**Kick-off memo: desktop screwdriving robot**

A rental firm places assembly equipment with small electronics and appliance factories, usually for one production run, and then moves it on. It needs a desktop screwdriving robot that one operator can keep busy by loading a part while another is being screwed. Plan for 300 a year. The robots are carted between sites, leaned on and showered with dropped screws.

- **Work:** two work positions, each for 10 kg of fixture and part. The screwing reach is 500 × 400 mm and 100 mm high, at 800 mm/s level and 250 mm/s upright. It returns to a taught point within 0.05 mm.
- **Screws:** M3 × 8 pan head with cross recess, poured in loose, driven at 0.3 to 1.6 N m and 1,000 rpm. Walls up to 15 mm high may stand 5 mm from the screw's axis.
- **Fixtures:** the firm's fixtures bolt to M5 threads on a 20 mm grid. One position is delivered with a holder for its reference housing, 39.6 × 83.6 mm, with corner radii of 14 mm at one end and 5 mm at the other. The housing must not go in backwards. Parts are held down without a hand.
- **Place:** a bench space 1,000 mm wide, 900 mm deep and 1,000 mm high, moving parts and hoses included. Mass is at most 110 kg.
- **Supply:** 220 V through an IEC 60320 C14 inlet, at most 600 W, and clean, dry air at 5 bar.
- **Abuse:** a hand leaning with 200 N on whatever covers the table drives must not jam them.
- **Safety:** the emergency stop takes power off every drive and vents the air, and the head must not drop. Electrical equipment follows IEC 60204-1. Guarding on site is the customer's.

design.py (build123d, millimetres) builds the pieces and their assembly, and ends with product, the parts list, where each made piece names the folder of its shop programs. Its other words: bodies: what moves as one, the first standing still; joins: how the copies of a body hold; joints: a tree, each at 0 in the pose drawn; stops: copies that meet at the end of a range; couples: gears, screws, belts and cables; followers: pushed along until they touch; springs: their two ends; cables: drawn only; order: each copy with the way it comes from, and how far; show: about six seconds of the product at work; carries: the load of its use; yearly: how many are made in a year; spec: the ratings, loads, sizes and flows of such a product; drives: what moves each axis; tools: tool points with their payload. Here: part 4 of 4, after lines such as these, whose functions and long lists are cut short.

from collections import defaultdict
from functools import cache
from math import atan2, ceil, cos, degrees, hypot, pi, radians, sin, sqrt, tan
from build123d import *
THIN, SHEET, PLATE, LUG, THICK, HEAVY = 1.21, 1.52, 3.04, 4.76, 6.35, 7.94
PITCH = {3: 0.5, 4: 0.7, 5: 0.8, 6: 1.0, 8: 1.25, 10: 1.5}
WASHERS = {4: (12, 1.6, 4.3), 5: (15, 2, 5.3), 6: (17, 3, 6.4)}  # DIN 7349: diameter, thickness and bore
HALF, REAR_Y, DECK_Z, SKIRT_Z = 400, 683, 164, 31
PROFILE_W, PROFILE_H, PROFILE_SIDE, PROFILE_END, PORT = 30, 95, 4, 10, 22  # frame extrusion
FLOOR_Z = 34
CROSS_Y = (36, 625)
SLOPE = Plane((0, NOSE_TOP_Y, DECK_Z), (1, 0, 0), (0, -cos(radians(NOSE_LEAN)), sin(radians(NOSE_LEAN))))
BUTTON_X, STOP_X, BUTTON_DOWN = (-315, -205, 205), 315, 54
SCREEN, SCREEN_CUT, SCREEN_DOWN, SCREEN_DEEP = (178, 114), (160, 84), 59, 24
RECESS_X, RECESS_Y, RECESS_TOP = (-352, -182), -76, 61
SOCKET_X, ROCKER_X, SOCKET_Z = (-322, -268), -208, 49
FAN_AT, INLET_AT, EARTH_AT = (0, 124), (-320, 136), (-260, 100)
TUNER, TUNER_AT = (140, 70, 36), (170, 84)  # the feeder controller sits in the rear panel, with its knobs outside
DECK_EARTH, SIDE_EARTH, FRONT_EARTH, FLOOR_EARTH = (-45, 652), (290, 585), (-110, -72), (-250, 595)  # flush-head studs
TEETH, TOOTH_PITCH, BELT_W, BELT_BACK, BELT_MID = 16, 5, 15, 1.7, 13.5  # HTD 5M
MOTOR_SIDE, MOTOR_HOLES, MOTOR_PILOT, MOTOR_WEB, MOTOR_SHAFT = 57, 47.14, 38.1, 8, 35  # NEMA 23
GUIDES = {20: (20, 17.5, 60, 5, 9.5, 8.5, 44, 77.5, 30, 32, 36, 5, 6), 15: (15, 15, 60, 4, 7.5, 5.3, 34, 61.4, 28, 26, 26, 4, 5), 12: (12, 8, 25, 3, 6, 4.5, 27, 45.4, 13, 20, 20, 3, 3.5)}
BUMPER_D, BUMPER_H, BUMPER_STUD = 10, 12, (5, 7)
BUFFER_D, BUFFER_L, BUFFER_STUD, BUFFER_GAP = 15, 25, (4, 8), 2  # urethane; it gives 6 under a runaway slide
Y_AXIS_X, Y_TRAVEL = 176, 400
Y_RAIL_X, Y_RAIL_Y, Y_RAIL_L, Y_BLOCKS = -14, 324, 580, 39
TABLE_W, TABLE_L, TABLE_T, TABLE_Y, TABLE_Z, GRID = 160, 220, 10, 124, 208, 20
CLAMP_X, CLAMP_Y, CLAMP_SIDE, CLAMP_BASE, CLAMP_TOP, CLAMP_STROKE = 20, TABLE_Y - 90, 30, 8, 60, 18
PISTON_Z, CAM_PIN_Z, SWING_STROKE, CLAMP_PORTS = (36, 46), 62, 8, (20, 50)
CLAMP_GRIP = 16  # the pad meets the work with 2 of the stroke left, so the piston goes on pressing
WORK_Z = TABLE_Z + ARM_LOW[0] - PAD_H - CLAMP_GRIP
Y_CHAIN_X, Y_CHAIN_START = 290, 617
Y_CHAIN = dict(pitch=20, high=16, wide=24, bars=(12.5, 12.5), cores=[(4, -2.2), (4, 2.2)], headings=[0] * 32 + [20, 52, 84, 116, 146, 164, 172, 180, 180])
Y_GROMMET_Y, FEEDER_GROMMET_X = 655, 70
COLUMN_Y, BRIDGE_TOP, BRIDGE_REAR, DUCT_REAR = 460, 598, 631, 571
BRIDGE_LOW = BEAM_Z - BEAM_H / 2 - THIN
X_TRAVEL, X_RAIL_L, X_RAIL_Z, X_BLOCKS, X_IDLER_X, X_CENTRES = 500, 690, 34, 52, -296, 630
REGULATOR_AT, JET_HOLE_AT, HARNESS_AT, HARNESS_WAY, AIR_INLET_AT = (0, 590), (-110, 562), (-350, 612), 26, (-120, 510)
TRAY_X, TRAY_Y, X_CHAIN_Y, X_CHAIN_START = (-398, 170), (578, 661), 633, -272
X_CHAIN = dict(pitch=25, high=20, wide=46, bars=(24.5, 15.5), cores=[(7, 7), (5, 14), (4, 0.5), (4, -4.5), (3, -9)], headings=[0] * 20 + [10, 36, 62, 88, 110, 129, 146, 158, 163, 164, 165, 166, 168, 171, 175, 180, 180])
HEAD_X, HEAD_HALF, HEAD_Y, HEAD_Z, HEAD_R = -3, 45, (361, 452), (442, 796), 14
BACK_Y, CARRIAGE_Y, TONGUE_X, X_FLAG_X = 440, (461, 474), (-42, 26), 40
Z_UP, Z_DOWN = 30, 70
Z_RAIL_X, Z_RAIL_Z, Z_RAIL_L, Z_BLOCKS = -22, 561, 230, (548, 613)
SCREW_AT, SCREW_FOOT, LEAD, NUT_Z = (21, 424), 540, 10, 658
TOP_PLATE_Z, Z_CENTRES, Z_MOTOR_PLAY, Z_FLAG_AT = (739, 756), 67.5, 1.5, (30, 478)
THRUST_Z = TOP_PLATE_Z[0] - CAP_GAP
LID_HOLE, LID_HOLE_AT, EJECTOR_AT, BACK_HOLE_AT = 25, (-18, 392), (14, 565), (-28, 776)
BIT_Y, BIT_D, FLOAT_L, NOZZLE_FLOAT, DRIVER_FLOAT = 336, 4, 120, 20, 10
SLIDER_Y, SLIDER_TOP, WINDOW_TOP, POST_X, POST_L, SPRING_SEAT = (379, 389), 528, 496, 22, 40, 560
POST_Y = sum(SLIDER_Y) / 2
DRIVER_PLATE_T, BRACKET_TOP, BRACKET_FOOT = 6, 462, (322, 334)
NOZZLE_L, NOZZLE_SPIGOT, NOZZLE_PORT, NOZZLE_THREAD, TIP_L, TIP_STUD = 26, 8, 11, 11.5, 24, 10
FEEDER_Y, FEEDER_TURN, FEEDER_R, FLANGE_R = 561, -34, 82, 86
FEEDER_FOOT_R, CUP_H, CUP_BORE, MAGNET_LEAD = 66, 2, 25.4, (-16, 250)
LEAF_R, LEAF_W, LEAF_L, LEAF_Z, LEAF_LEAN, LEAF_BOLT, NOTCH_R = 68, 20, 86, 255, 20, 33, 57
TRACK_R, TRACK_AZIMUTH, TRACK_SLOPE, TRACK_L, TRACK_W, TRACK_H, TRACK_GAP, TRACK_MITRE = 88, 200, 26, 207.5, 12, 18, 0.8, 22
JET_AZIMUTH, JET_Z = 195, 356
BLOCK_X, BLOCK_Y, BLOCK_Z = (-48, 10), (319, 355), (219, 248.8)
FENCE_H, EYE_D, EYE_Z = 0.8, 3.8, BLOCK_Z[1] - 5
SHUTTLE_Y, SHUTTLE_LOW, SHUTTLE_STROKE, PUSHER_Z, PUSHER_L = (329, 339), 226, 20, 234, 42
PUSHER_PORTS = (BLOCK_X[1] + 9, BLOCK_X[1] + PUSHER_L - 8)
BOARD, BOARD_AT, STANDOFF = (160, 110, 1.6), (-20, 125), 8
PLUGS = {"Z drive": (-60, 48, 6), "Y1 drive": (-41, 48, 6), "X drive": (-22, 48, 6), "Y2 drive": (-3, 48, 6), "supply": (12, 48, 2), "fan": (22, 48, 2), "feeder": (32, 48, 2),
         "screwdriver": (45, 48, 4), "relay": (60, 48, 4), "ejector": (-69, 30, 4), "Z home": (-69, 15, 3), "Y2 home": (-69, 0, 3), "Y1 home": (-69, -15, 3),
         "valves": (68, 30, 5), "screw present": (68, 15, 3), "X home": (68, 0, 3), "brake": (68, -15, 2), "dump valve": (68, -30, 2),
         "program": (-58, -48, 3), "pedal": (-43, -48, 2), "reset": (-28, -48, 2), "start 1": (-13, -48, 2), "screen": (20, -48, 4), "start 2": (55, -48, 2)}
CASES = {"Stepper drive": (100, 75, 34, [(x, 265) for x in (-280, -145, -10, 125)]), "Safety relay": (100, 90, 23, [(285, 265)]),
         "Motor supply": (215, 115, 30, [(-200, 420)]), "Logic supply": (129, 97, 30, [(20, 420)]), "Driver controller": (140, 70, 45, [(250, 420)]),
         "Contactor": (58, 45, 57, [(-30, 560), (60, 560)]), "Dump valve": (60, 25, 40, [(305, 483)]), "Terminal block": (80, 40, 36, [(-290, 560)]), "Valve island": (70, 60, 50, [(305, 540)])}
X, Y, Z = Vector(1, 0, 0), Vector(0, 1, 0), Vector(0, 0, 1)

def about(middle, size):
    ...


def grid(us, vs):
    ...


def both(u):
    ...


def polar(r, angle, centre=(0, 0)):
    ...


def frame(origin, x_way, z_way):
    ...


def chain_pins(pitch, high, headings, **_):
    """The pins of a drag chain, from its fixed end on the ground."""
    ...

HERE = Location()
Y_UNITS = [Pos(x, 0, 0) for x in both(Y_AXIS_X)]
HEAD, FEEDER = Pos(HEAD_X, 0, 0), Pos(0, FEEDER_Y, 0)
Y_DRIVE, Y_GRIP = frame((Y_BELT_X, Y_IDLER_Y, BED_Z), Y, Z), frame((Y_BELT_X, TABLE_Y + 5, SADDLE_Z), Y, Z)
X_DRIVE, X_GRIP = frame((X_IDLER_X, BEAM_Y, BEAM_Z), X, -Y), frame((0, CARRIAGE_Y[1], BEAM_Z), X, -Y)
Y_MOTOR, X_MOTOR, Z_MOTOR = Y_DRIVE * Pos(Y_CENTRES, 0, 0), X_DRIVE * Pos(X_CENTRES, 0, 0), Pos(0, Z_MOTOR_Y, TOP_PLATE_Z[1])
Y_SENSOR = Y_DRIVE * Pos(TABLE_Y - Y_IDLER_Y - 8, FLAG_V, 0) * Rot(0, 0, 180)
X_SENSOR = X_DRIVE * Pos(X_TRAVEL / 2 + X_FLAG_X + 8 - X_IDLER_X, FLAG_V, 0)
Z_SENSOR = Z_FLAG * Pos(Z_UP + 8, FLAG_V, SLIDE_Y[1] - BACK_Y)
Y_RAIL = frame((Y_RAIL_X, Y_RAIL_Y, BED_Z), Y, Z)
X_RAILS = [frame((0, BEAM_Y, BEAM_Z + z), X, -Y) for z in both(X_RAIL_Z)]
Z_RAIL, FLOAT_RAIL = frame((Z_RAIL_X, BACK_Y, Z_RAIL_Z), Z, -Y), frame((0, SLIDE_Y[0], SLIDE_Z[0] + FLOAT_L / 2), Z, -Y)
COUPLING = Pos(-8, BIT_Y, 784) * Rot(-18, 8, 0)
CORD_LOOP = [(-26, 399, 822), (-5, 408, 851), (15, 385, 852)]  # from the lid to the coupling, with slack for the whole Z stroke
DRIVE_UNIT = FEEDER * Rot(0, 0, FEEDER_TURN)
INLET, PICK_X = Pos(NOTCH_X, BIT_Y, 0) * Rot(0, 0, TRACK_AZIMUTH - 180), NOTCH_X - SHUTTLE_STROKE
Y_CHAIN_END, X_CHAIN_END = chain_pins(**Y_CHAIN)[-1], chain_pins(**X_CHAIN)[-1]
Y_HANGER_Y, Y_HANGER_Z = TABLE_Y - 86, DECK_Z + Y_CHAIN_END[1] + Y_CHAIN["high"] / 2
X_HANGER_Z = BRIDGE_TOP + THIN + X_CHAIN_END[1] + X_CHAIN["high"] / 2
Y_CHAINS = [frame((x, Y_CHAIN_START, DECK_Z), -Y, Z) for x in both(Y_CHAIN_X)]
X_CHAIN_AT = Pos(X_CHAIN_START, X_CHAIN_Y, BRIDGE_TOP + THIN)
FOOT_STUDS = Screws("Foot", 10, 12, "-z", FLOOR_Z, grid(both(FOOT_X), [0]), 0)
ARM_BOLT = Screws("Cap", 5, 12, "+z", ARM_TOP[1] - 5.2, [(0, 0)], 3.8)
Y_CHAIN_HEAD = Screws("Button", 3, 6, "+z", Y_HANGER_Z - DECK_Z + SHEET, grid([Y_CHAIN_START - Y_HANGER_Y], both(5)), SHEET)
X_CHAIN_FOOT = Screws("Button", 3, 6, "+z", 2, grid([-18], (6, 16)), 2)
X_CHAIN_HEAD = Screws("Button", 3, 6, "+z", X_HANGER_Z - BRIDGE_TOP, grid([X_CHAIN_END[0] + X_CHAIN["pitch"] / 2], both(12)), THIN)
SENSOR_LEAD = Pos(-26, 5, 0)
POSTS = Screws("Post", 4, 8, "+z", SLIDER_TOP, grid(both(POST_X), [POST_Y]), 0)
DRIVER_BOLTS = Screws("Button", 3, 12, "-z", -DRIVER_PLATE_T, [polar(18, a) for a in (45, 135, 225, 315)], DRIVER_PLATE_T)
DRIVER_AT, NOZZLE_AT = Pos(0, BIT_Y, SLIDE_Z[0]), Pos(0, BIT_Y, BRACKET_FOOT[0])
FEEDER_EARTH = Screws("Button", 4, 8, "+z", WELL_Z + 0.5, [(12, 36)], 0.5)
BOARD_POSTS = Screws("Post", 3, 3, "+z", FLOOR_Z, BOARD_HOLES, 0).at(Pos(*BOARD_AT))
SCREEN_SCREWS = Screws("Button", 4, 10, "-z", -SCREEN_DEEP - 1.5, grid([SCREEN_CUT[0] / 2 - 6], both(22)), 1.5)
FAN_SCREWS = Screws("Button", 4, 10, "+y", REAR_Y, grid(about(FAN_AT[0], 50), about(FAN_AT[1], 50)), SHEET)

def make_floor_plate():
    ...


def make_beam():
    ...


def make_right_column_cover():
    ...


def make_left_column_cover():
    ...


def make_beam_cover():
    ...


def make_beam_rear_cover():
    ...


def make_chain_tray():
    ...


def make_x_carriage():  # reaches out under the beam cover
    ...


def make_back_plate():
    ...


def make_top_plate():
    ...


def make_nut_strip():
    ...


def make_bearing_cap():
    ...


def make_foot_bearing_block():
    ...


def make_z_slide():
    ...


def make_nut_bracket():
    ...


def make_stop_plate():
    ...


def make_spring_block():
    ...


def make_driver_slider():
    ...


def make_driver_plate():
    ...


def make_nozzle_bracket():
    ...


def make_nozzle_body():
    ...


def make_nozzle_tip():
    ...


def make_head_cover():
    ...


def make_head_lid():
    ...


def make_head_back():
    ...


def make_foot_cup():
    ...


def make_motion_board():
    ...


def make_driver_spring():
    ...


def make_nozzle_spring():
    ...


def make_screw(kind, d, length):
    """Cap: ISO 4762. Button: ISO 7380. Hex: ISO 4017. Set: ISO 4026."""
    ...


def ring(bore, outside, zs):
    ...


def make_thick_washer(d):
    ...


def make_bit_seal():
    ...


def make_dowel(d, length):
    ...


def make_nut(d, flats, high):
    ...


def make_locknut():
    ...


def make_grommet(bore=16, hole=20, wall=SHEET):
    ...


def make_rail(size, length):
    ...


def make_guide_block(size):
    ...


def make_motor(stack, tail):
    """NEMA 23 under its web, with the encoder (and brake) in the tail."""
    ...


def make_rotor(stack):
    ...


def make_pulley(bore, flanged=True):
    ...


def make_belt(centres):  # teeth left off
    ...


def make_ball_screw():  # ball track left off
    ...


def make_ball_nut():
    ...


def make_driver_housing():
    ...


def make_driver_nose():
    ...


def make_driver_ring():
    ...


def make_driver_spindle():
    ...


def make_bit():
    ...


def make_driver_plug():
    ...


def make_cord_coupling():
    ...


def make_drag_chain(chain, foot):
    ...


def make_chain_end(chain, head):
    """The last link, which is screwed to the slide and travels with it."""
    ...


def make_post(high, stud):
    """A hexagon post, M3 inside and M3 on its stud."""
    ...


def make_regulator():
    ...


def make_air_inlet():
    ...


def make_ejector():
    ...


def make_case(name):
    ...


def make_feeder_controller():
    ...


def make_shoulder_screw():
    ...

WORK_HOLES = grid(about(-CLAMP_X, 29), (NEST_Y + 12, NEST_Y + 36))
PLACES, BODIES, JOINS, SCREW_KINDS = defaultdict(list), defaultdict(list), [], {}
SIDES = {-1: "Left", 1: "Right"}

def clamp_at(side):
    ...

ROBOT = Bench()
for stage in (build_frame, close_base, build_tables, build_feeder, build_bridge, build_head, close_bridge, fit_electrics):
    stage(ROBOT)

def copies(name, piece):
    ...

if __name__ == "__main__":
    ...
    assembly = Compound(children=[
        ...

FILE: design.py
        *copies("Foot cup", make_foot_cup()),  # Foot cup
        *copies("Thick washer M6", make_thick_washer(6)),  # Thick washer M6
        *copies("Beam", make_beam()),  # Beam
        *copies("X rail", make_rail(15, X_RAIL_L)),  # X rail
        *copies("X guide block", make_guide_block(15)),  # X guide block
        *copies("X belt", make_belt(X_CENTRES)),  # X belt
        *copies("X carriage", make_x_carriage()),  # X carriage
        *copies("Head dowel", make_dowel(5, 20)),  # Head dowel
        *copies("Back plate", make_back_plate()),  # Back plate
        *copies("Z rail", make_rail(15, Z_RAIL_L)),  # Z rail
        *copies("Z guide block", make_guide_block(15)),  # Z guide block
        *copies("Foot bearing block", make_foot_bearing_block()),  # Foot bearing block
        *copies("Foot bearing outer ring", ring(10.7, 16, (0, 5))),  # Foot bearing outer ring
        *copies("Foot bearing inner ring", ring(8, 10.6, (0, 5))),  # Foot bearing inner ring
        *copies("Z slide", make_z_slide()),  # Z slide
        *copies("Nut bracket", make_nut_bracket()),  # Nut bracket
        *copies("Ball screw", make_ball_screw()),  # Ball screw
        *copies("Ball nut", make_ball_nut()),  # Ball nut
        *copies("Top plate", make_top_plate()),  # Top plate
        *copies("Thrust bearing outer ring", ring(12.6, 22, (0, 7))),  # Thrust bearing outer ring
        *copies("Thrust bearing inner ring", ring(8, 12.5, (0, 7))),  # Thrust bearing inner ring
        *copies("Bearing cap", make_bearing_cap()),  # Bearing cap
        *copies("Locknut", make_locknut()),  # Locknut
        *copies("Screw pulley", make_pulley(6, flanged=False)),  # Screw pulley
        *copies("Z motor", make_motor(56, 46)),  # Z motor
        *copies("Z rotor", make_rotor(56)),  # Z rotor
        *copies("Nut strip", make_nut_strip()),  # Nut strip
        *copies("Z belt", make_belt(Z_CENTRES)),  # Z belt
        *copies("Vacuum ejector", make_ejector()),  # Vacuum ejector
        *copies("Head back", make_head_back()),  # Head back
        *copies("Float rail", make_rail(12, FLOAT_L)),  # Float rail
        *copies("Float guide block", make_guide_block(12)),  # Float guide block
        *copies("Stop plate", make_stop_plate()),  # Stop plate
        *copies("Nozzle bracket", make_nozzle_bracket()),  # Nozzle bracket
        *copies("Spring pin", make_dowel(5, 50)),  # Spring pin
        *copies("Bit seal", make_bit_seal()),  # Bit seal
        *copies("Nozzle body", make_nozzle_body()),  # Nozzle body
        *copies("Nozzle tip", make_nozzle_tip()),  # Nozzle tip
        *copies("Nozzle spring", make_nozzle_spring()),  # Nozzle spring
        *copies("Driver slider", make_driver_slider()),  # Driver slider
        *copies("Spring block", make_spring_block()),  # Spring block
        *copies("Driver spring", make_driver_spring()),  # Driver spring
        *copies("Shoulder screw", make_shoulder_screw()),  # Shoulder screw
        *copies("Driver plate", make_driver_plate()),  # Driver plate
        *copies("Screwdriver nose", make_driver_nose()),  # Screwdriver nose
        *copies("Screwdriver ring", make_driver_ring()),  # Screwdriver ring
        *copies("Screwdriver housing", make_driver_housing()),  # Screwdriver housing
        *copies("Screwdriver plug", make_driver_plug()),  # Screwdriver plug
        *copies("Screwdriver spindle", make_driver_spindle()),  # Screwdriver spindle
        *copies("Bit", make_bit()),  # Bit
        *copies("Beam rear cover", make_beam_rear_cover()),  # Beam rear cover
        *copies("Air inlet", make_air_inlet()),  # Air inlet
        *copies("Air inlet nut", make_nut(16, 19, 5)),  # Air inlet nut
        *copies("Air regulator", make_regulator()),  # Air regulator
        *copies("Regulator nut", make_nut(30, 34, 7)),  # Regulator nut
        *copies("Left column cover", make_left_column_cover()),  # Left column cover
        *copies("Right column cover", make_right_column_cover()),  # Right column cover
        *copies("Beam cover", make_beam_cover()),  # Beam cover
        *copies("Chain tray", make_chain_tray()),  # Chain tray
        *copies("X drag chain", make_drag_chain(X_CHAIN, X_CHAIN_FOOT)),  # X drag chain
        *copies("X chain end", make_chain_end(X_CHAIN, X_CHAIN_HEAD)),  # X chain end
        *copies("Head cover", make_head_cover()),  # Head cover
        *copies("Head lid", make_head_lid()),  # Head lid
        *copies("Split grommet", make_grommet(11, LID_HOLE)),  # Split grommet
        *copies("Cord coupling", make_cord_coupling()),  # Cord coupling
        *copies("Floor plate", make_floor_plate()),  # Floor plate
        *copies("Board post", make_post(STANDOFF, BOARD_POSTS.length)),  # Board post
        *copies("Motion board", make_motion_board()),  # Motion board
        *copies("Stepper drive", make_case("Stepper drive")),  # Stepper drive
        *copies("Safety relay", make_case("Safety relay")),  # Safety relay
        *copies("Motor supply", make_case("Motor supply")),  # Motor supply
        *copies("Logic supply", make_case("Logic supply")),  # Logic supply
        *copies("Driver controller", make_case("Driver controller")),  # Driver controller
        *copies("Feeder controller", make_feeder_controller()),  # Feeder controller
        *copies("Contactor", make_case("Contactor")),  # Contactor
        *copies("Dump valve", make_case("Dump valve")),  # Dump valve
        *copies("Terminal block", make_case("Terminal block")),  # Terminal block
        *copies("Valve island", make_case("Valve island")),  # Valve island
        *copies("Dowel 3x12", make_dowel(3, 12)),  # Dowel 3x12
        *copies("Dowel 5x16", make_dowel(5, 16)),  # Dowel 5x16
        *copies("Dowel 5x40", make_dowel(5, 40)),  # Dowel 5x40
        *copies("Button screw M3x5", make_screw("Button", 3, 5)),  # Button screw M3x5
        *copies("Button screw M3x6", make_screw("Button", 3, 6)),  # Button screw M3x6
        *copies("Button screw M3x12", make_screw("Button", 3, 12)),  # Button screw M3x12
        *copies("Button screw M4x6", make_screw("Button", 4, 6)),  # Button screw M4x6
        *copies("Button screw M4x8", make_screw("Button", 4, 8)),  # Button screw M4x8
        *copies("Button screw M4x10", make_screw("Button", 4, 10)),  # Button screw M4x10
        *copies("Button screw M4x12", make_screw("Button", 4, 12)),  # Button screw M4x12
        *copies("Button screw M5x16", make_screw("Button", 5, 16)),  # Button screw M5x16
        *copies("Cap screw M3x8", make_screw("Cap", 3, 8)),  # Cap screw M3x8
        *copies("Cap screw M3x10", make_screw("Cap", 3, 10)),  # Cap screw M3x10
        *copies("Cap screw M3x45", make_screw("Cap", 3, 45)),  # Cap screw M3x45
        *copies("Cap screw M4x10", make_screw("Cap", 4, 10)),  # Cap screw M4x10
        *copies("Cap screw M4x12", make_screw("Cap", 4, 12)),  # Cap screw M4x12
        *copies("Cap screw M4x16", make_screw("Cap", 4, 16)),  # Cap screw M4x16
        *copies("Cap screw M4x18", make_screw("Cap", 4, 18)),  # Cap screw M4x18
        *copies("Cap screw M4x20", make_screw("Cap", 4, 20)),  # Cap screw M4x20
        *copies("Cap screw M4x30", make_screw("Cap", 4, 30)),  # Cap screw M4x30
        *copies("Cap screw M4x55", make_screw("Cap", 4, 55)),  # Cap screw M4x55
        *copies("Cap screw M5x12", make_screw("Cap", 5, 12)),  # Cap screw M5x12
        *copies("Cap screw M5x14", make_screw("Cap", 5, 14)),  # Cap screw M5x14
        *copies("Cap screw M5x16", make_screw("Cap", 5, 16)),  # Cap screw M5x16
        *copies("Cap screw M5x20", make_screw("Cap", 5, 20)),  # Cap screw M5x20
        *copies("Cap screw M5x25", make_screw("Cap", 5, 25)),  # Cap screw M5x25
        *copies("Cap screw M6x16", make_screw("Cap", 6, 16)),  # Cap screw M6x16
        *copies("Cap screw M6x20", make_screw("Cap", 6, 20)),  # Cap screw M6x20
        *copies("Cap screw M6x25", make_screw("Cap", 6, 25)),  # Cap screw M6x25
        *copies("Cap screw M8x20", make_screw("Cap", 8, 20)),  # Cap screw M8x20
        *copies("Cap screw M8x30", make_screw("Cap", 8, 30)),  # Cap screw M8x30
        *copies("Cap screw M8x110", make_screw("Cap", 8, 110)),  # Cap screw M8x110
        *copies("Hex screw M4x20", make_screw("Hex", 4, 20)),  # Hex screw M4x20
        *copies("Hex screw M6x20", make_screw("Hex", 6, 20)),  # Hex screw M6x20
        *copies("Set screw M4x5", make_screw("Set", 4, 5)),  # Set screw M4x5
    ])


# ================================================================ bill of materials
WHITE, ALUMINIUM, BLACK, BLUE = "#e3e4e7 paint", "aluminium", "black plastic", "#1c56b8 paint"
MADE = {
    ("aluminium 6063-T6", ALUMINIUM): ["Left side rail", "Right side rail", "Cross member", "Left column", "Right column", "Beam", "Y bed"],
    ("steel DC01", WHITE): ["Deck", "Left side cover", "Right side cover", "Rear panel", "Front panel", "Left cheek", "Right cheek", "Socket panel",
                            "Left column cover", "Right column cover", "Beam cover", "Beam rear cover", "Chain tray", "Head cover", "Head lid", "Head back", "Chain hanger"],
    ("aluminium 5052-H32", WHITE): ["Y cover"],
    ("aluminium 5052-H32", ALUMINIUM): ["Floor plate", "Feeder plate", "Bearing cap"],
    ("aluminium 6061-T6", ALUMINIUM): ["Shaft bracket", "Idler fork", "Tension block", "Belt clamp", "Belt plate", "End block", "Saddle", "Table", "Clamp arm", "X carriage", "Back plate", "Top plate",
                                       "Foot bearing block", "Z slide", "Nut bracket", "Stop plate", "Spring block", "Driver slider", "Driver plate", "Nozzle bracket", "Pedestal",
                                       "Shelf", "Escapement block"],
    ("aluminium 6061-T6", "black anodised aluminium"): ["Clamp base"],
    ("aluminium 6061-T6", BLUE): ["Feeder top"],
    ("steel DC01", "zinc steel"): ["Home flag"],
    ("steel DC01", BLUE): ["Track brace"],
    ("mild steel S235", "blackened steel"): ["Armature", "Leaf pad", "Nut strip"],
    ("spring steel", "blackened steel"): ["Leaf spring"],
    ("spring steel", "steel"): ["Driver spring", "Nozzle spring"],
    ("stainless steel 304", BLUE): ["Pan", "Track"],
    ("stainless steel 304", "stainless steel"): ["Selector", "Selector shoe", "Track cover"],
    ("stainless steel 303", "stainless steel"): ["Nozzle tip"],
    ("tool steel O1", "steel"): ["Shuttle"],
    ("brass C360", "brass"): ["Nozzle body", "Foot cup"],
    ("cast iron", "#e2dfc6 paint"): ["Feeder base"],
    ("stainless steel 304", "#14705f paint"): ["Bowl floor", "Bowl wall", "Bowl ledge", "Bowl wiper", "Return scoop", "Bowl shelf", "Shelf slope", "Bowl rim", "Selector ledge", "Jet bridge"],  # the coat is a sprayed urethane lining
    ("rubber", "#d3dc78 plastic"): ["Clamp pad"],  # cast urethane sheet
    ("phenolic laminate", "#59463c plastic"): ["Nest base"],
    ("acetal (POM)", BLACK): ["Nest"],
    ("FR4", "green plastic"): ["Motion board"],
}


def thread(d, start, end, male=False, pitch=None, at=HERE):
    return {"male": male, "d": d, "pitch": pitch or PITCH[d], "from": (at * Pos(0, 0, start)).position, "to": (at * Pos(0, 0, end)).position}


def threads_for(s, deep):
    return [thread(s.d, -s.grip, -s.grip - deep, at=place) for place in s.places]


def bought(name, finish, grams, *threads, **words):
    return {"bought": name, "finish": finish, "grams": grams, **({"threads": list(threads)} if threads else {}), **words}


def guide(name, size, length, series, rail_grams, block_grams):
    high, across, along, d, deep = GUIDES[size][8:]
    unit = f"linear ball guide {series}, rail {length} long"
    tapping = [thread(d, high, high - deep, at=Pos(*p)) for p in grid(about(0, along), about(0, across))]
    return {f"{name} rail": bought(unit, "steel", rail_grams), f"{name} guide block": bought(unit, "steel", block_grams, *tapping)}


AXIS_MOTOR = "closed-loop stepper motor NEMA 23, 2 N m, 48 V 4 A, shaft 8 x 35, with 1000-line encoder"
LIFT_MOTOR = "closed-loop stepper motor NEMA 23, 1.2 N m, 48 V 3 A, shaft 8 x 35, with 1000-line encoder and 24 V power-off brake"
BALL_SCREW = "ball screw 1210 with flanged nut, ends machined"
DRIVER = "brushless electric screwdriver 30 V 55 W, motor with planetary gear and clutch, 0.3 to 1.6 N m, 1000 rpm"
SWING = "pneumatic swing clamp cylinder, bore 16, 90 degrees to the left or right"
PUSHER = "compact air cylinder, bore 16, stroke 20"
PANEL = "touch screen 24 V 5 W, RS232"
IDLER_BEARING = "flanged ball bearing F625ZZ, C3"
PORT_THREAD, HUB_THREAD = thread(5, 0, -3.2, True), frame((0, 0, 0.5), Y, X)
PIECES = {name: {"folder": name.lower().replace(" ", "_"), "material": material, "finish": finish} for (material, finish), names in MADE.items() for name in names}
PIECES["Nozzle body"]["threads"] = [thread(8, -NOZZLE_L, NOZZLE_THREAD - NOZZLE_L, pitch=1), thread(5, 7, 3, at=frame((0, 0, -NOZZLE_PORT), Z, X))]
PIECES["Nozzle tip"]["threads"] = [thread(8, 2, TIP_STUD, True, 1)]
PIECES |= {name: {"bought": f"{dict(Cap='ISO4762', Button='ISO7380', Hex='ISO4017', Set='ISO4026')[kind]} M{d}x{length}", "finish": "stainless steel"} for name, (kind, d, length) in SCREW_KINDS.items()}
PIECES |= {name: {"bought": size} for name, size in {
    "Clinch nut M3": "CLINCH M3", "Clinch nut M4": "CLINCH M4", "Nut M3": "ISO4032 M3", "Nut M4": "ISO4032 M4", "Earth stud": "STUD M4x12",
    "Idler pin": "ISO2338 5x26", "Head dowel": "ISO2338 5x20", "Dowel": "ISO2338 6x20", "Spring pin": "ISO2338 5x50", "Bowl washer": "ISO7089 M8",
    **{f"Dowel {size}": f"ISO2338 {size}" for size in ("3x12", "5x16", "5x40")},
    "Bit seal": "ORING 4x1.5", "Foot bearing outer ring": "BEARING 688", "Foot bearing inner ring": "BEARING 688"}.items()}
PIECES |= guide("X", 15, X_RAIL_L, "HGH15CA", 995, 180) | guide("Y", 20, Y_RAIL_L, "HGH20CA", 1285, 300)
PIECES |= guide("Z", 15, Z_RAIL_L, "HGH15CA", 330, 180) | guide("Float", 12, FLOAT_L, "MGN12H", 78, 54)
PIECES |= {
    "Axis motor": bought(AXIS_MOTOR, "black paint", 900), "Axis rotor": bought(AXIS_MOTOR, "steel", 280),
    "Z motor": bought(LIFT_MOTOR, "black paint", 1000), "Z rotor": bought(LIFT_MOTOR, "steel", 180),
    "Motor pulley": bought("timing pulley HTD 5M, 16 teeth, bore 8", ALUMINIUM, 26, thread(4, 9, 4, at=HUB_THREAD)),
    "Screw pulley": bought("timing pulley HTD 5M, 16 teeth, bore 6, without flanges", ALUMINIUM, 22, thread(4, 9, 3, at=HUB_THREAD)),
    "X belt": bought("endless steel-cord timing belt HTD 1340-5M-15", "black rubber", 85, material="rubber"),
    "Y belt": bought("endless steel-cord timing belt HTD 1060-5M-15", "black rubber", 68, material="rubber"),
    "Z belt": bought("timing belt HTD 215-5M-15", "black rubber", 13, material="rubber"),

    "Idler": bought("toothed idler HTD 5M, 16 teeth, flanged, bore 16", ALUMINIUM, 11),
    "Shaft bearing outer ring": bought("ball bearing MR148ZZ", "steel", 1.2), "Shaft bearing inner ring": bought("ball bearing MR148ZZ", "steel", 0.8),
    "Idler bearing outer ring": bought(IDLER_BEARING, "steel", 4), "Idler bearing inner ring": bought(IDLER_BEARING, "steel", 1.5),
    "Idler spacer": bought("spacer sleeve 5.2 x 8 x 10", "zinc steel", 2),
    "Bowl spacer": bought("spacer sleeve 8.4 x 16 x 12", "zinc steel", 13), "Idler shim": bought("shim washer DIN 988 5x8x0.5", "steel", 0.1),
    "Thrust bearing outer ring": bought("angular contact ball bearing 708A", "steel", 8), "Thrust bearing inner ring": bought("angular contact ball bearing 708A", "steel", 4),
    "Ball screw": bought(BALL_SCREW, "steel", 190, thread(8, THRUST_Z + 13, THRUST_Z + 21, True, 1)), "Ball nut": bought(BALL_SCREW, "steel", 130),
    "Locknut": bought("bearing locknut RN08, M8x1, with locking screw", "blackened steel", 7, thread(8, 0, 6.5, pitch=1)),
    "Bumper": bought("stop pin 10 x 12, urethane on a shouldered steel core, M5 stud", "#c98a2b plastic", 5, thread(BUMPER_STUD[0], 0, -BUMPER_STUD[1], True)),
    "Buffer": bought("urethane buffer 15 x 25, 90 Shore A, M4 stud", "#c98a2b plastic", 8, thread(BUFFER_STUD[0], 0, -BUFFER_STUD[1], True)),
    "Home sensor": bought("slotted optical sensor 24 V, NPN", BLACK, 5),
    "Shoulder screw": bought("shoulder screw 5 x 40, M4", "steel", 9, thread(4, 0, -POSTS.length, True)),
    "Screwdriver housing": bought(DRIVER, "#f4571c plastic", 400), "Screwdriver nose": bought(DRIVER, BLACK, 130, *threads_for(DRIVER_BOLTS, 8)),
    "Screwdriver ring": bought(DRIVER, "chrome", 22), "Screwdriver plug": bought(DRIVER, "chrome", 15), "Screwdriver spindle": bought(DRIVER, "steel", 45),
    "Bit": bought("cross bit PH1, 4 mm half-moon shank, 120 long", "steel", 12),
    "Cord coupling": bought("inline plug and socket, 6 poles", BLACK, 25),
    "Swing cylinder": bought(SWING, ALUMINIUM, 150, *[thread(5, 15, 11, at=frame((0, 0, z), Y, X)) for z in CLAMP_PORTS]),
    **{f"{name} swing rod": bought(SWING, "chrome", 38, *threads_for(ARM_BOLT, 10)) for name in SIDES.values()},
    "Swing piston": bought(SWING, ALUMINIUM, 5), "Cam pin": bought(SWING, "steel", 0.2),
    "Escapement cylinder": bought(PUSHER, ALUMINIUM, 75, *[thread(5, 14.5, 10.5, at=Pos(x, sum(SHUTTLE_Y) / 2, PUSHER_Z)) for x in PUSHER_PORTS]),
    "Escapement cylinder rod": bought(PUSHER, "chrome", 20, thread(4, 0, -7, True, at=frame((BLOCK_X[1] - 0.5, sum(SHUTTLE_Y) / 2, PUSHER_Z), Y, X))),
    "Speed controller": bought("push-in speed controller M5, hose 4", BLACK, 8, PORT_THREAD), "Elbow": bought("push-in elbow M5, hose 4", BLACK, 5, PORT_THREAD),
    "Air jet": bought("push-in air nozzle M5 with needle throttle, hose 4", "blackened steel", 8, thread(5, 0, -5, True)),
    "Pick sensor": bought("reflective photo sensor M4, 24 V, narrow beam, range 10", "nickel", 1.5, thread(4, 0, -14, True)),
    "Vacuum ejector": bought("vacuum ejector with 24 V valve, filter and vacuum switch", "grey plastic", 80),
    "Air regulator": bought("air regulator 0.05 to 0.85 MPa, panel mount", BLACK, 190, thread(30, 0, -10, True, 1.5)),
    "Regulator nut": bought("panel nut M30x1.5", BLACK, 5, thread(30, 0, 7, pitch=1.5)),
    "Air inlet": bought("push-in bulkhead union, hose 8", "nickel", 30, thread(16, 0, -14, True, 1)), "Air inlet nut": bought("panel nut M16x1", "nickel", 5, thread(16, 0, 5, pitch=1)),
    "Feeder magnet": bought("vibrator electromagnet 220 V 60 W", "dark grey paint", 750),
    "Rubber mount": bought("rubber mount 25 x 20, M6 stud and M6 socket", "black rubber", 25, thread(6, 0, -10, True), thread(6, 20, 12)),
    "Foot": bought("rubber machine foot 58 x 34, M10 stud", "black rubber", 110, thread(10, 0, -FOOT_STUDS.length, True)),
    "X drag chain": bought("cable drag chain 16 x 39, pitch 25, closed on the outer side", "#303236 plastic", 330, material="PA6"),
    "Y drag chain": bought("cable drag chain 12 x 17, pitch 20", "#26282a plastic", 160, material="PA6"),
    "X chain end": bought("end bracket for a drag chain 16 x 39, with M3 inserts", "#303236 plastic", 7, *threads_for(X_CHAIN_HEAD, 3.5), material="PA6"),
    "Y chain end": bought("end bracket for a drag chain 12 x 17, with M3 inserts", "#26282a plastic", 4, *threads_for(Y_CHAIN_HEAD, 3.5), material="PA6"),
    "Grommet": bought("rubber grommet for a 20 hole, bore 16", "black rubber", 2, material="rubber"),
    "Narrow grommet": bought("rubber grommet for a 20 hole, bore 11", "black rubber", 3, material="rubber"),
    "Split grommet": bought("split rubber grommet for a 25 hole, bore 11", "black rubber", 4, material="rubber"),
    "Cable gland": bought("cable gland M10x1.5 for cable 3 to 6", BLACK, 3, thread(10, 0, -7, True)),
    "Cable bush": bought("rubber grommet for a 6.5 hole", "black rubber", 0.4, material="rubber"),
    **{f"Thick washer M{d}": bought(f"washer DIN 7349 {WASHERS[d][2]}", "stainless steel", grams) for d, grams in ((4, 1.2), (5, 2.4), (6, 4.6))},
    "Lock washer": bought("toothed lock washer DIN 6798 A 4.3", "zinc steel", 0.15),
    "Touch screen": bought(PANEL, "#7b7b84 plastic", 330, *threads_for(SCREEN_SCREWS.at(HERE, Rot(0, 0, 180)), 10)), "Screen glass": bought(PANEL, "#f2f4f5 plastic", 40),
    "Screen clip": bought("panel bracket for the touch screen", "zinc steel", 14),
    "Push button": bought("metal push button 19 mm, 24 V, 2 NO", "stainless steel", 22, thread(19, 0, -18, True, 1)), "Button nut": bought("panel nut M19x1", "nickel", 4, thread(19, 0, 3, pitch=1)),
    "Stop button": bought("emergency stop button 22 mm, 2 NC, 24 V", "#c8323c plastic", 45, thread(22, 0, -14, True, 1)),
    "Stop collar": bought("emergency stop collar 44", "#f29a1d plastic", 4), "Stop button nut": bought("panel nut M22x1", BLACK, 3, thread(22, 0, 5, pitch=1)),
    "Serial socket": bought("D-sub socket DE-9", "#3a4350 plastic", 7), "Jack post": bought("D-sub jack post M3", "nickel", 1, thread(3, 0, -7, True)),
    "Board post": bought("hexagon standoff M3 x 8, male and female", "brass", 1.5, thread(3, 0, -BOARD_POSTS.length, True), thread(3, STANDOFF, 1.5)),
    "Power switch": bought("rocker switch, 2 poles, 250 V 16 A", "#a5261c plastic", 14), "Mains inlet": bought("IEC 60320 C14 inlet 250 V with 6.3 A fuse", BLACK, 18),
    "Fan": bought("fan 60 x 15, 24 V 2 W", BLACK, 45, *threads_for(FAN_SCREWS, 15)),
    "Stepper drive": bought("closed-loop stepper drive 24 to 50 V, 7 A peak", "black paint", 280),
    "Safety relay": bought("safety relay 24 V, two channels, 2 instant and 2 delayed NO contacts 6 A", "yellow plastic", 235),
    "Contactor": bought("miniature contactor 250 V 9 A, coil 24 V 3 W, with mirror contact", "grey plastic", 225),
    "Dump valve": bought("3/2 solenoid valve 24 V 1 W, normally shut and venting", ALUMINIUM, 90),
    "Motor supply": bought("power supply 220 V to 48 V 6.25 A, 300 W", ALUMINIUM, 760), "Logic supply": bought("power supply 220 V to 24 V 4.5 A, 100 W", ALUMINIUM, 340),
    "Driver controller": bought("screwdriver controller 220 V to 30 V 60 W, with start and torque signals", BLACK, 380),
    "Feeder controller": bought("vibratory feeder controller 220 V 1.5 A, 40 to 400 Hz, panel mount", "dark grey paint", 430),
    "Terminal block": bought("terminal block 250 V 20 A, with earth rail", "grey plastic", 110),
    "Valve island": bought("valve island, four 5/2 solenoid valves 24 V 1 W, with exhaust throttles and a second supply port", ALUMINIUM, 380),
    "Workpiece": bought("moulded housing that is being screwed", "#1b1b1d plastic", 30, prop=True),
}

# ================================================================ cables and hoses
CABLES, CORD, GREY, HOSE, EARTH = [], "black rubber", "grey plastic", "black plastic", "green plastic"


def cable(d, finish, *runs):
    """A run is a body with the corners of the way, bent at 3.2 d, or a list of points with their directions."""
    through = []
    for run in runs:
        if isinstance(run, list):
            through += run
            continue
        body, points = run[0], [Vector(p) for p in run[1:]]
        ways = [(b - a).normalized() for a, b in zip(points, points[1:])]
        marks = [(points[0], ways[0])]
        for corner, a, b in zip(points[1:], ways, ways[1:]):
            lead = 3.2 * d * tan(radians(a.get_angle(b)) / 2)
            marks += [(corner - a * lead, a), (corner + b * lead, b)]
        through += [[body, *mark] for mark in marks + [(points[-1], ways[-1])]]
    CABLES.append({"d": d, "finish": finish, "through": through})


def hung(body, first, *points, last=None):
    """A free run through points."""
    points = [Vector(p) for p in points]
    ways = [(b - a).normalized() for a, b in zip(points, points[1:])]
    ways = [first or ways[0], *[a + b for a, b in zip(ways, ways[1:])], last or ways[-1]]
    return [[body, p, Vector(way).normalized()] for p, way in zip(points, ways)]


def spot(at, x=0, y=0, z=0):
    return (at * Pos(x, y, z)).position


def in_chain(chain, at, v):
    """Through the links of a drag chain, v off its middle."""
    links = [at * Pos(x, v, z) * Rot(0, -heading, 0) for (x, z), heading in zip(chain_pins(**chain), chain["headings"][:-1])]
    return [["frame", spot(link, chain["pitch"] / 2), Plane(link).x_dir] for link in links[chain["headings"].count(0) - 1:]]


def terminal(name, k, side, z, n=0):
    """Up from a terminal of a cased unit to the height z."""
    _, wide, high, places = CASES[name]
    x, y = places[n][0] + 7.5 * k, places[n][1] + side * (wide / 2 - 5)
    return (x, y, FLOOR_Z + high), (x, y, z)


def plug(name, z, pole=0):
    """Down from the height z into a plug on the board."""
    x, y = BOARD_AT[0] + PLUGS[name][0] + pole, BOARD_AT[1] + PLUGS[name][1]
    return (x, y, z), (x, y, FLOOR_Z + STANDOFF + BOARD[2])


def tuner(y, z):
    """A terminal on the inner end of the feeder controller."""
    return TUNER_AT[0] - TUNER[0] / 2, y, z


def wire(d, *points, finish=GREY):
    cable(d, finish, ("frame", *points))


def wire_base():
    inlet, stud = (INLET_AT[0], REAR_Y - 22, INLET_AT[1]), (EARTH_AT[0] - 2, REAR_Y - 7, EARTH_AT[1])
    rocker, mains = RECESS_Y + 22, "Terminal block"
    wire(7, inlet, (INLET_AT[0], 200, INLET_AT[1]), (-345, 100, INLET_AT[1]), (-345, -15, INLET_AT[1]), (-345, -15, 54), (ROCKER_X - 6, -15, 54), (ROCKER_X - 6, rocker, 54), finish=CORD)
    wire(7, (ROCKER_X + 6, rocker, 54), (ROCKER_X + 6, -3, 54), (-356, -3, 54), (-356, -3, 146), (-356, 460, 146), *terminal(mains, -3, -1, 120)[::-1], finish=CORD)
    wire(3, stud, (-300, *stud[1:]), (-300, 646, EARTH_AT[1]), (-310, 646, 126), (-310, inlet[1], 126), finish=EARTH)
    wire(6, *terminal(mains, 1, -1, 104), (-240, 508, 104), *terminal("Logic supply", -3, 1, 104)[::-1], finish=CORD)
    wire(6, *terminal(mains, 3, -1, 112), (-240, 522, 112), (-90, 522, 112), *terminal("Contactor", -3, -1, 112)[::-1], finish=CORD)
    wire(6, *terminal("Contactor", 3, 1, 112), *terminal("Contactor", -3, 1, 112, 1)[::-1], finish=CORD)
    wire(6, *terminal("Contactor", -3, -1, 113, 1), *terminal("Motor supply", 3, 1, 113)[::-1], finish=CORD)
    wire(6, *terminal("Contactor", 3, -1, 111, 1), (140, 505, 111), (180, 490, 101), *terminal("Driver controller", 0, 1, 101)[::-1], finish=CORD)
    wire(6, *terminal("Contactor", 0, -1, 136, 1), (60, 668, 136), (60, 668, 70), tuner(668, 70), finish=CORD)
    wire(4, *terminal("Safety relay", 3, 1, 105), *terminal("Contactor", 0, -1, 105)[::-1])  # coils and mirror contacts
    wire(4, *terminal("Contactor", 0, 1, 121), *terminal("Contactor", 2, 1, 121, 1)[::-1])
    wire(4, *terminal("Logic supply", 3, -1, 110), *plug("supply", 110), finish=CORD)
    for n, axis in enumerate(("Z", "Y1", "X", "Y2")):
        wire(5, *terminal("Motor supply", 2 * n - 3, -1, 87), *terminal("Stepper drive", 3, 1, 87, n)[::-1], finish=CORD)
        wire(4, *terminal("Stepper drive", -3, -1, 96, n), *plug(f"{axis} drive", 96))
    wire(4, *terminal("Safety relay", 1, -1, 102), *plug("relay", 102))
    wire(4, *terminal("Driver controller", -3, -1, 112), *plug("screwdriver", 112))
    wire(3, tuner(650, 90), (46, 650, 90), (46, 650, 136), *plug("feeder", 136))
    wire(4, *terminal("Valve island", -3, -1, 122), *plug("valves", 122))
    for z, pole, colour in ((138, -1.25, "red plastic"), (144, 1.25, "black plastic")):
        wire(1.2, (FAN_AT[0] - 27, REAR_Y - SHEET - 15, z), (FAN_AT[0] - 27, 200, z), *plug("fan", z, pole), finish=colour)
    wire(3, *terminal("Dump valve", -3, -1, 90), (350, 400, 90), (350, 95, 90), *plug("dump valve", 90))
    wire(3, *plug("brake", 86)[::-1], (90, 110, 86), (90, 205, 86), (-240, 205, 86), *terminal("Stepper drive", 0, -1, 86)[::-1])  # joins the Z motor's cable

    def panel(x, down, deep):
        return spot(SLOPE.location, x, -down, -deep), spot(SLOPE.location, x, -down, -deep - 22)
    for name, x, lane in zip(("reset", "start 1", "start 2"), BUTTON_X, (-88, -84, 86)):
        wire(3, *panel(x, BUTTON_DOWN, 28), (lane, 4, 84), (lane, 4, 138), (lane, 50, 138), *plug(name, 138))
    wire(4, *panel(-50, SCREEN_DOWN + 20, SCREEN_DEEP), (0, 4, 74), (0, 4, 138), *plug("screen", 138))
    wire(4, *panel(STOP_X, BUTTON_DOWN, 38), (275, 4, 86), (275, 4, 138), *terminal("Safety relay", 3, -1, 138)[::-1])
    wire(3, *panel(BUTTON_X[0] - 4, BUTTON_DOWN, 28), (-290, 18.5, 115), (268, 18.5, 115), (268, 18.5, 138), *terminal("Safety relay", -1, -1, 138)[::-1])
    for name, x, lane in zip(("program", "pedal"), SOCKET_X, (-78, -63)):
        wire(3, (x, RECESS_Y + 9, 46), (x, 8, 46), (lane, 8, 46), (lane, 8, 143), *plug(name, 143))


def wire_earths():
    """The earth rail takes the mains earth from the rear panel's stud. Each other panel round the mains parts has its own lead from the rail."""
    lane, high, low, (x, y) = CROSS_Y[1] - PROFILE_W / 2 - 4, DECK_Z - 7, FLOOR_Z + 7, SIDE_EARTH
    front = FRONT_EARTH[0]
    ways = [[(-x - 2, y, high), (-330, y, high), (-330, y, 100)],
            [(x - 2, y, high), (272, y, high), (272, lane, 120), (-305, lane, 120)],
            [(DECK_EARTH[0] - 2, DECK_EARTH[1], high), (-60, DECK_EARTH[1], high), (-60, DECK_EARTH[1], 138), (-60, lane, 138), (-60, lane, 114), (-297.5, lane, 114)],
            [(front, FRONT_EARTH[1] + 2, low), (front, 15, low), (front, 15, 147), (front, lane, 147), (front, lane, 108), (-290, lane, 108)],
            [(FLOOR_EARTH[0] - 2, FLOOR_EARTH[1], low - 1), (-282.5, FLOOR_EARTH[1], low - 1), (-282.5, FLOOR_EARTH[1], 90)],
            [(EARTH_AT[0], REAR_Y - 7, EARTH_AT[1] + 2), (EARTH_AT[0], REAR_Y - 7, 135), (-275, 640, 135)]]
    for k, way in enumerate(ways, -3):
        wire(2.5, *way, *terminal("Terminal block", k, 1, way[-1][2])[::-1], finish=EARTH)
    wire(2.5, *terminal("Terminal block", -1, -1, 88), *terminal("Motor supply", -3, 1, 88)[::-1], finish=EARTH)
    wire(2.5, *terminal("Terminal block", 2, -1, 88), (-275, 528, 88), *terminal("Driver controller", -3, 1, 88)[::-1], finish=EARTH)
    wire(2.5, tuner(676, 100), (38, 676, 100), (38, 676, 134), (38, 598, 134), (-90, 598, 134), (-90, 530, 134), (-90, 530, 82), (-235, 530, 82), *terminal("Terminal block", 3, 1, 82)[::-1], finish=EARTH)


def sensor_lead(at, down):
    lead = SENSOR_LEAD.position
    return spot(at, -3, lead.Y, 12), spot(at, lead.X, lead.Y, 12), spot(at, lead.X, lead.Y, -down)


def wire_tables():
    for k, (side, unit, chain) in enumerate(zip(both(1), Y_UNITS, Y_CHAINS), 1):
        motor, lead = spot(unit * Y_MOTOR, -MOTOR_SIDE / 2, 0, -43), sensor_lead(unit * Y_SENSOR, 45)
        wire(7, motor, motor - Y * 120, *terminal("Stepper drive", 0, 1, motor.Z, 2 * k - 1)[::-1], finish=CORD)
        wire(3, *lead, *plug(f"Y{k} home", lead[-1].Z))
        for n, ((d, v), port) in enumerate(zip(Y_CHAIN["cores"][::side], CLAMP_PORTS)):
            x, z = side * Y_CHAIN_X + v, DECK_Z + Y_CHAIN["high"] / 2
            across = [(x, 495 + 5 * n, 143), (-245, 495 + 5 * n, 124), (245, 495 + 5 * n, 124)] if side < 0 else [(x, 600, 143)]
            top, fitting = DECK_Z + Y_CHAIN_END[1], spot(unit * clamp_at(side), CLAMP_SIDE / 2 + 8.5, -17 * side, port)
            cable(d, HOSE, ("frame", *terminal("Valve island", n - 2, side, across[-1][2]), *across[::-1], (x, Y_GROMMET_Y + 2, 143), (x, Y_GROMMET_Y + 2, DECK_Z + 2)),
                  hung("frame", -Y, (x, Y_GROMMET_Y - 12, z + 8), (x, Y_CHAIN_START, z), last=-Y), in_chain(Y_CHAIN, chain, v),
                  hung(f"table {k}", Y, (x, Y_HANGER_Y - 10, top), (x, 47, top - 7), (x - side * 2, 53, top - 25), (x - side * 8, 33, 209 + 4 * n), (side * 255, 2, 216 + 8 * n),
                       (side * 205, -10, fitting.Z - 6), fitting, last=Y))


def wire_feeder():
    def under_deck(x, y, z):
        return (FEEDER_GROMMET_X + x, Y_GROMMET_Y + y, z), (FEEDER_GROMMET_X + x, Y_GROMMET_Y + y, DECK_Z + 2)
    low = DECK_Z + 3
    for n, x in enumerate(PUSHER_PORTS):
        elbow = (x, sum(SHUTTLE_Y) / 2 + 17, PUSHER_Z + 23)
        cable(4, HOSE, ("frame", *terminal("Valve island", n, -1, 112), (290, 480 - 5 * n, 112), (110 - 5 * n, 480 - 5 * n, 112), (72 + 4 * n, 570, 143), *under_deck(4.4 * n - 2.2, -4, 143)),
              hung("frame", (-1, -2, 0), (61 + 4.4 * n, 638, low + 14), (46 + 4.4 * n, 608, low + 2), (28 + 4.4 * n, 560, low + 1), (23 + 4.4 * n, 500, low + 1), (22 + 4.4 * n, 468, low + 8), (x, 415, 222), elbow, last=-Y))
    sensor = (PICK_X, BLOCK_Y[1] + 3, EYE_Z)
    cable(3, CORD, ("frame", *plug("screw present", 148)[::-1], *under_deck(-4.5, 1, 148)),
          hung("frame", (-1, -1, 0), (55, 646, low + 12), (36, 612, low + 1), (12, 560, low + 1), (-10, 500, low + 1), (-25, 466, low + 7), (-62, 415, 210), (-46, 380, 234), sensor, last=-Y))
    out, (x, z) = Plane(DRIVE_UNIT).y_dir, MAGNET_LEAD
    sheath = (("frame", tuner(Y_GROMMET_Y + 3, 112), *under_deck(2, 3, 112)),
              hung("frame", Z, (72, Y_GROMMET_Y + 3, 190), spot(DRIVE_UNIT, x, FEEDER_R + 2, z), last=-out))
    cable(5, CORD, *sheath, [["frame", spot(DRIVE_UNIT, x, 24, z), -out]])
    lug = FEEDER_EARTH.places[0].position + (-3, 0, 1.2)
    cable(2, EARTH, *sheath, ("frame", *[spot(DRIVE_UNIT, *p) for p in ((x, NOTCH_R, z), (x, lug.Y, z), (x, lug.Y, lug.Z), lug)]))  # the third core inside that sheath


def wire_bridge():
    duct, air, inside = 562.5, AIR_INLET_AT[1], 575

    def up_duct(x, z, top):
        return (x - 75 * x / abs(x), duct, z), (x, duct, z), (x, duct, top)
    wire(7, *terminal("Stepper drive", 0, 1, 118, 2), (255, 330, 118), (290, 400, 135), *up_duct(393, 135, 545), (X_MOTOR.position.X + MOTOR_SIDE / 2, duct, 545), finish=CORD)
    lead = sensor_lead(X_SENSOR, MOTOR_WEB + 10)
    window = X_MOTOR.position.X - 46
    wire(3, *plug("X home", 116)[::-1], (330, 160, 116), (330, 400, 151), *up_duct(371.5, 151, 496), (window, duct, 496), (window, duct, lead[-1].Z), *lead[::-1])
    wire(8, (AIR_INLET_AT[0], BRIDGE_REAR - 22, air), (AIR_INLET_AT[0], 581, air), (REGULATOR_AT[0] - 20, 581, air), finish=HOSE)
    wire(4, *terminal("Dump valve", 2, -1, 100), *terminal("Valve island", 3, -1, 100)[::-1], finish=HOSE)
    wire(4, *terminal("Dump valve", 3, 1, 146), (340, duct, 146), *up_duct(377, 146, 502)[1:], (100, duct, 502), (60, 581, air), (REGULATOR_AT[0] + 20, 581, air), finish=HOSE)
    jet = spot(FEEDER, *polar(TRACK_R, JET_AZIMUTH), JET_Z + 18)
    cable(4, HOSE, ("frame", *terminal("Valve island", 3, 1, 141), *up_duct(383, 141, inside)[1:], (*JET_HOLE_AT, inside), (*JET_HOLE_AT, BRIDGE_LOW - 4)), [["frame", jet, -Z]])

    # to the head: place in the duct, height under the deck, place in the grommets
    chain_z, head_z, back = BRIDGE_TOP + THIN + X_CHAIN["high"] / 2, X_HANGER_Z - X_CHAIN["high"] / 2, HEAD_X + BACK_HOLE_AT[0]
    sources = [(*terminal("Stepper drive", 0, 1, 135), (-280, 480, 135), *up_duct(-393, 135, 510)),
               (*terminal("Driver controller", 0, -1, 123), (-262, 385, 123), (-295, 430, 143), *up_duct(-385, 143, 510)),
               (*plug("ejector", 112)[::-1], (-302, 180, 112), (-302, 400, 149), *up_duct(-379, 149, 510)),
               (*terminal("Valve island", -3, 1, 157), (380, 567, 157), (380, 567, 496), (-160, 567, 496), (-354.3, 614, 496)),  # from behind the dump valve, up the right duct
               (*plug("Z home", 118)[::-1], (-308, 170, 118), (-308, 400, 153), *up_duct(-374, 153, 510))]
    motor, ejector, groove = spot(HEAD * Z_MOTOR), Vector(HEAD_X + EJECTOR_AT[0], EJECTOR_AT[1], TOP_PLATE_Z[1]), HEAD_X + Z_SENSOR.position.X
    lid, coupling = Vector(HEAD_X + LID_HOLE_AT[0], LID_HOLE_AT[1], HEAD_Z[1]), Plane(COUPLING).z_dir
    for n, ((d, v), source, (a, b)) in enumerate(zip(X_CHAIN["cores"], sources, ((0, -4), (-3.6, 2), (0.5, 5.2), (4.3, 2), (5.3, -2.2)))):
        x, y, z = HARNESS_AT[0] - a, HARNESS_AT[1] + b, BACK_HOLE_AT[1] + b
        feed = (("frame", *source, *[(x, y, 575)] * (n != 3), (x, y, BRIDGE_TOP + 1)),
                hung("frame", (3, 1, 0), (x + 23, y + 8, chain_z + 13), (X_CHAIN_START, X_CHAIN_Y + v, chain_z), last=X), in_chain(X_CHAIN, X_CHAIN_AT, v))
        way = ("head", (X_CHAIN_START + X_CHAIN_END[0] + X_CHAIN["pitch"], X_CHAIN_Y + v, head_z), (back + a, X_CHAIN_Y + v, z))
        if n == 0:
            cable(d, CORD, *feed, (*way, (back, 565, z), (motor.X - 10, 565, 675), (motor.X - 10, motor.Y + MOTOR_SIDE / 2 - 1, 675)))
        elif n == 1:
            *loop, (_, end, _) = hung("head", (0.1, 1, 1), *CORD_LOOP, spot(COUPLING, z=42))
            cable(d, CORD, *feed, (*way, (back + a, 450, z), (lid.X - 1, lid.Y - 2.3, z), lid + (-1, -2.3, 3)), loop, [["driver", end, -coupling]])
        elif n == 4:
            cable(d, CORD, *feed, (*way, (back + a, 598, z), (back + 19, 580, z), (back + 19, 565.5, z), (back + 19, 565.5, 712), (groove + 9, 555, 712), (groove + 7, 475, 712), (groove, 455, 712), (groove, BACK_Y + 2, 712), (groove, BACK_Y + 2, Z_SENSOR.position.Z)))
        else:
            cable(d, HOSE if n == 3 else CORD, *feed, (*way, (back + a, 610 - 15 * n, z), (ejector.X - 8, 610 - 15 * n, z)))
    cable(9, CORD, [["driver", COUPLING.position, -coupling]], hung("driver", (0.1, 0, -1), (HEAD_X - 3, BIT_Y, 680), spot(HEAD * DRIVER_AT, z=226), last=-Z))
    cable(4, HOSE, ("head", ejector + (0, -25, 16), ejector + (0, -45, 16), (back + 4, ejector.Y - 45, 772), (lid.X, lid.Y + 3, 772), lid + (0, 3, 3)),
          hung("head", (0.2, 0, 1), (-19, 397, 830), (-2, 398, 851), (26, 395, 837), (51, 388, 798), (67, 380, 743)),
          hung("nozzle", (-0.2, -0.1, -1), (30, 304, 425), (22, 318, 370), spot(HEAD * NOZZLE_AT, 15.5, 0, 17 - NOZZLE_PORT), last=-Z))


for stage in (wire_base, wire_earths, wire_tables, wire_feeder, wire_bridge):
    stage()

# ================================================================ motion
BELT_RATIO = 360 / (TEETH * TOOTH_PITCH)  # degrees of the motor for each mm of the belt clamp
PICK = PICK_X - HEAD_X
TIP_Z = BRACKET_FOOT[0] - NOZZLE_L - TIP_L


def joint(name, kind, on, moves, at, axis, span=None, **words):
    return {"name": name, "type": kind, "on": on, "moves": moves, "at": at.position, "axis": axis, **({"range": span} if span else {}), **words}


# The clamps stand higher than the raised nozzle. The controller homes Z, then Y, then X, and in jogging as in programs
# keeps the bit 25 in plan from the raised hub of each clamp's arm, open or shut, and the nozzle bracket behind it likewise.
JOINTS = [
    joint("X", "slide", "frame", "head", HEAD * X_RAILS[0], X, about(-HEAD_X, X_TRAVEL)),
    joint("Z", "slide", "head", "slide", HEAD * Z_RAIL, Z, (-Z_DOWN, Z_UP), after={"X": 100}),  # over the escapement the controller shortens the stroke
    joint("ball screw", "hinge", "head", "ball screw", HEAD * Pos(*SCREW_AT, TOP_PLATE_Z[0]), Z),
    joint("Z rotor", "hinge", "head", "Z rotor", HEAD * Z_MOTOR, Z),
    joint("driver float", "slide", "slide", "driver", HEAD * FLOAT_RAIL, Z, (0, DRIVER_FLOAT)),
    joint("nozzle float", "slide", "slide", "nozzle", HEAD * FLOAT_RAIL, Z, (0, NOZZLE_FLOAT)),
    joint("spindle", "hinge", "driver", "spindle", HEAD * DRIVER_AT, -Z),
    joint("escapement", "slide", "frame", "shuttle", Pos(BLOCK_X[1], sum(SHUTTLE_Y) / 2, PUSHER_Z), -X, (0, SHUTTLE_STROKE)),
]
COUPLES = [{"follows": "ball screw", "drive": "Z", "ratio": -360 / LEAD, "between": ["Ball screw-1", "Ball nut-1"], "unit": True},
           {"follows": "Z rotor", "drive": "ball screw", "between": ["Motor pulley-4", "Screw pulley-1"], "belt": "Z belt-1"}]
FOLLOWERS = []
# the steppers are rated by what they give at full speed: 0.35 N m at 1500 rpm on Z, 1.15 N m at 600 rpm on X and Y
DRIVES = [{"joint": "Z", "by": ["Z motor-1", "Z rotor-1"], "rated": 130, "peak": 200, "speed": 250, "brake": True},
          {"joint": "spindle", "by": ["Screwdriver nose-1", "Screwdriver spindle-1"], "rated": 0.5, "peak": 1.6, "speed": 6000},
          {"joint": "escapement", "by": ["Escapement cylinder-1", "Escapement cylinder rod-1"], "rated": 75, "peak": 100, "speed": 200}]
for k, side in enumerate(both(1), 1):
    JOINTS += [joint(f"Y{k}", "slide", "frame", f"table {k}", Y_UNITS[k - 1] * Y_RAIL, Y, (0, Y_TRAVEL)),
               joint(f"clamp {k}", "slide", f"table {k}", f"piston {k}", Y_UNITS[k - 1] * clamp_at(side), -Z, (0, CLAMP_STROKE)),
               joint(f"swing {k}", "hinge", f"piston {k}", f"clamp {k}", Y_UNITS[k - 1] * clamp_at(side), Z * side)]
    FOLLOWERS += [{"joint": f"swing {k}", "between": [f"{SIDES[side]} swing rod-1", f"Cam pin-{k}"], "pushed": True}]
    DRIVES += [{"joint": f"clamp {k}", "by": [f"Swing cylinder-{k}", f"Swing piston-{k}"], "rated": 60, "peak": 73, "speed": 50}]
for k, (axis, drive, motor) in enumerate([("Y1", Y_UNITS[0] * Y_DRIVE, Y_UNITS[0] * Y_MOTOR), ("Y2", Y_UNITS[1] * Y_DRIVE, Y_UNITS[1] * Y_MOTOR), ("X", X_DRIVE, X_MOTOR)], 1):
    JOINTS += [joint(f"{axis} rotor", "hinge", "frame", f"{axis} rotor", motor, Plane(motor).z_dir), joint(f"{axis} idler", "hinge", "frame", f"{axis} idler", drive, Plane(drive).z_dir)]
    belt = "X belt-1" if axis == "X" else f"Y belt-{k}"
    COUPLES += [{"follows": f"{axis} rotor", "drive": axis, "ratio": BELT_RATIO, "between": [f"Motor pulley-{k}", f"Belt clamp-{k}"], "belt": belt},
                {"follows": f"{axis} idler", "drive": f"{axis} rotor", "between": [f"Idler-{k}", f"Motor pulley-{k}"], "belt": belt}]
    DRIVES += [{"joint": axis, "by": [f"Axis motor-{k}", f"Axis rotor-{k}"], "rated": 75, "peak": 90, "speed": 800}]


def spring(copy, x, low, high):
    return {"copy": copy, "from": [low[0], [HEAD_X + x, POST_Y, low[1]]], "to": [high[0], [HEAD_X + x, POST_Y, high[1]]]}


product = {
    "name": "Desktop screwdriving robot with two tables and a bowl feeder",
    "yearly": 300,
    "pieces": PIECES,
    "bodies": BODIES,
    "joins": JOINS,
    "joints": JOINTS,
    "couples": COUPLES,
    "followers": FOLLOWERS,
    "drives": DRIVES,
    "stops": [{"joint": "driver float", "at": 0, "between": ["Shoulder screw-1", "Spring block-1"]},
              {"joint": "driver float", "at": DRIVER_FLOAT, "between": ["Float guide block-2", "Spring block-1"]},
              {"joint": "nozzle float", "at": 0, "between": ["Float guide block-1", "Stop plate-1"]},
              {"joint": "nozzle float", "at": NOZZLE_FLOAT, "between": ["Float guide block-1", "Float guide block-2"]}],
    "springs": [spring("Nozzle spring-1", 0, ("nozzle", BRACKET_TOP), ("driver", WINDOW_TOP)),
                *[spring(f"Driver spring-{k}", x, ("driver", SLIDER_TOP), ("slide", SPRING_SEAT)) for k, x in enumerate(both(POST_X), 1)]],

    # 220 V, 2.7 A: fused inlet > power switch > terminal block > logic supply, and through two contactors in series > motor supply, screwdriver controller and feeder controller.
    # Earth: inlet > rear panel's stud > earth rail > deck, side covers, front shell, floor plate, supplies and controllers and, in the magnet's cable, the feeder base.
    # 48 V, 6.25 A: motor supply > four stepper drives, 1.56 A each. Each drive has one 7 mm cable to its motor, with 4 A phase cores and the encoder's pairs.
    # 24 V, 4.5 A: logic supply > motion board, fused at 2 A > screen, fan, sensors, ejector and safety relay > safe 24 V > contactors, valves, brake and the drives' enable. The board makes its own 5 V, 0.5 A.
    # 30 V, 2 A: screwdriver controller > left column > X chain > coupling > screwdriver. The feeder controller feeds the magnet through the deck.
    # The board sends step and direction to each drive and reads its alarm; it switches the valves, ejector, brake, screwdriver and feeder.
    # It reads four home sensors, screw present, vacuum, torque reached, three buttons and the pedal, each through an optocoupler.
    # The stop button's two contacts drop the safety relay. Its instant contact has the board brake the axes; 0.2 s later its delayed contacts cut the safe 24 V:
    # the contactors open, the drives are disabled, the brake shuts and the dump valve vents clamps, escapement, jet and ejector. Only the reset button closes the relay again.
    # Air, 5 bar, filtered and dry from the works: inlet > regulator > dump valve > valve island > both clamps, escapement and air jet, and from the island's second supply port > ejector > nozzle.
    # Each lead and hose from the frame to the floor plate ends there in a plug or push-in fitting and has a service loop of 300; the loops are left off
    "cables": CABLES,
    "tools": [{"on": "Bit-1", "at": [HEAD_X, BIT_Y, TIP_Z], "payload_kg": 0.01},
              *[{"on": f"Table-{k}", "at": [x, TABLE_Y, TABLE_Z], "payload_kg": 10} for k, x in enumerate(both(Y_AXIS_X), 1)]],
    "carries": [{"on": ["Table-1"], "newtons": 100}, {"on": ["Table-2"], "newtons": 100}],
    "order": ROBOT.steps,
    "show": [
        {"move": {"clamp 2": SWING_STROKE, "escapement": SHUTTLE_STROKE, "X": PICK}, "seconds": 0.5},
        {"move": {"clamp 2": CLAMP_GRIP, "clamp 1": SWING_STROKE, "Z": BLOCK_Z[1] + 1 - TIP_Z, "spindle": 360}, "seconds": 0.5},
        {"move": {"Z": Z_UP, "clamp 1": CLAMP_STROKE}, "seconds": 0.5},
        {"move": {"X": Y_AXIS_X + WORK_HOLES[3][0] - HEAD_X, "Y2": BIT_Y - WORK_HOLES[3][1], "escapement": 0}, "seconds": 0.9},
        {"move": {"Z": WORK_Z - TIP_Z, "spindle": 720}, "seconds": 0.4},
        {"move": {"Z": WORK_Z - TIP_Z - 9, "nozzle float": 9, "driver float": 3, "spindle": 2520, "Y1": 170}, "seconds": 0.9},
        {"move": {"Z": Z_UP, "nozzle float": 0, "driver float": 0}, "seconds": 0.4},
        {"move": {"X": -Y_AXIS_X, "Y2": 0}, "seconds": 1.0},
        {"move": {"Z": -45, "clamp 2": SWING_STROKE}, "seconds": 0.5},
        {"move": {"Z": Z_UP, "clamp 2": 0}, "seconds": 0.5},
        {"move": {"X": 0, "Y1": 0, "clamp 1": SWING_STROKE}, "seconds": 0.7},
        {"move": {"Z": 0, "clamp 1": 0}, "seconds": 0.5},
    ],
    "spec": {"grams": 80000, "size": [800, 773, None], "volts": 220, "watts": 600,
             "flows": [{"of": "air", "bar": 0.6, "in": [HEAD_X, BIT_Y, TIP_Z + 1], "out": spot(HEAD * NOZZLE_AT, 15.5, 0, 16 - NOZZLE_PORT)}]},
}
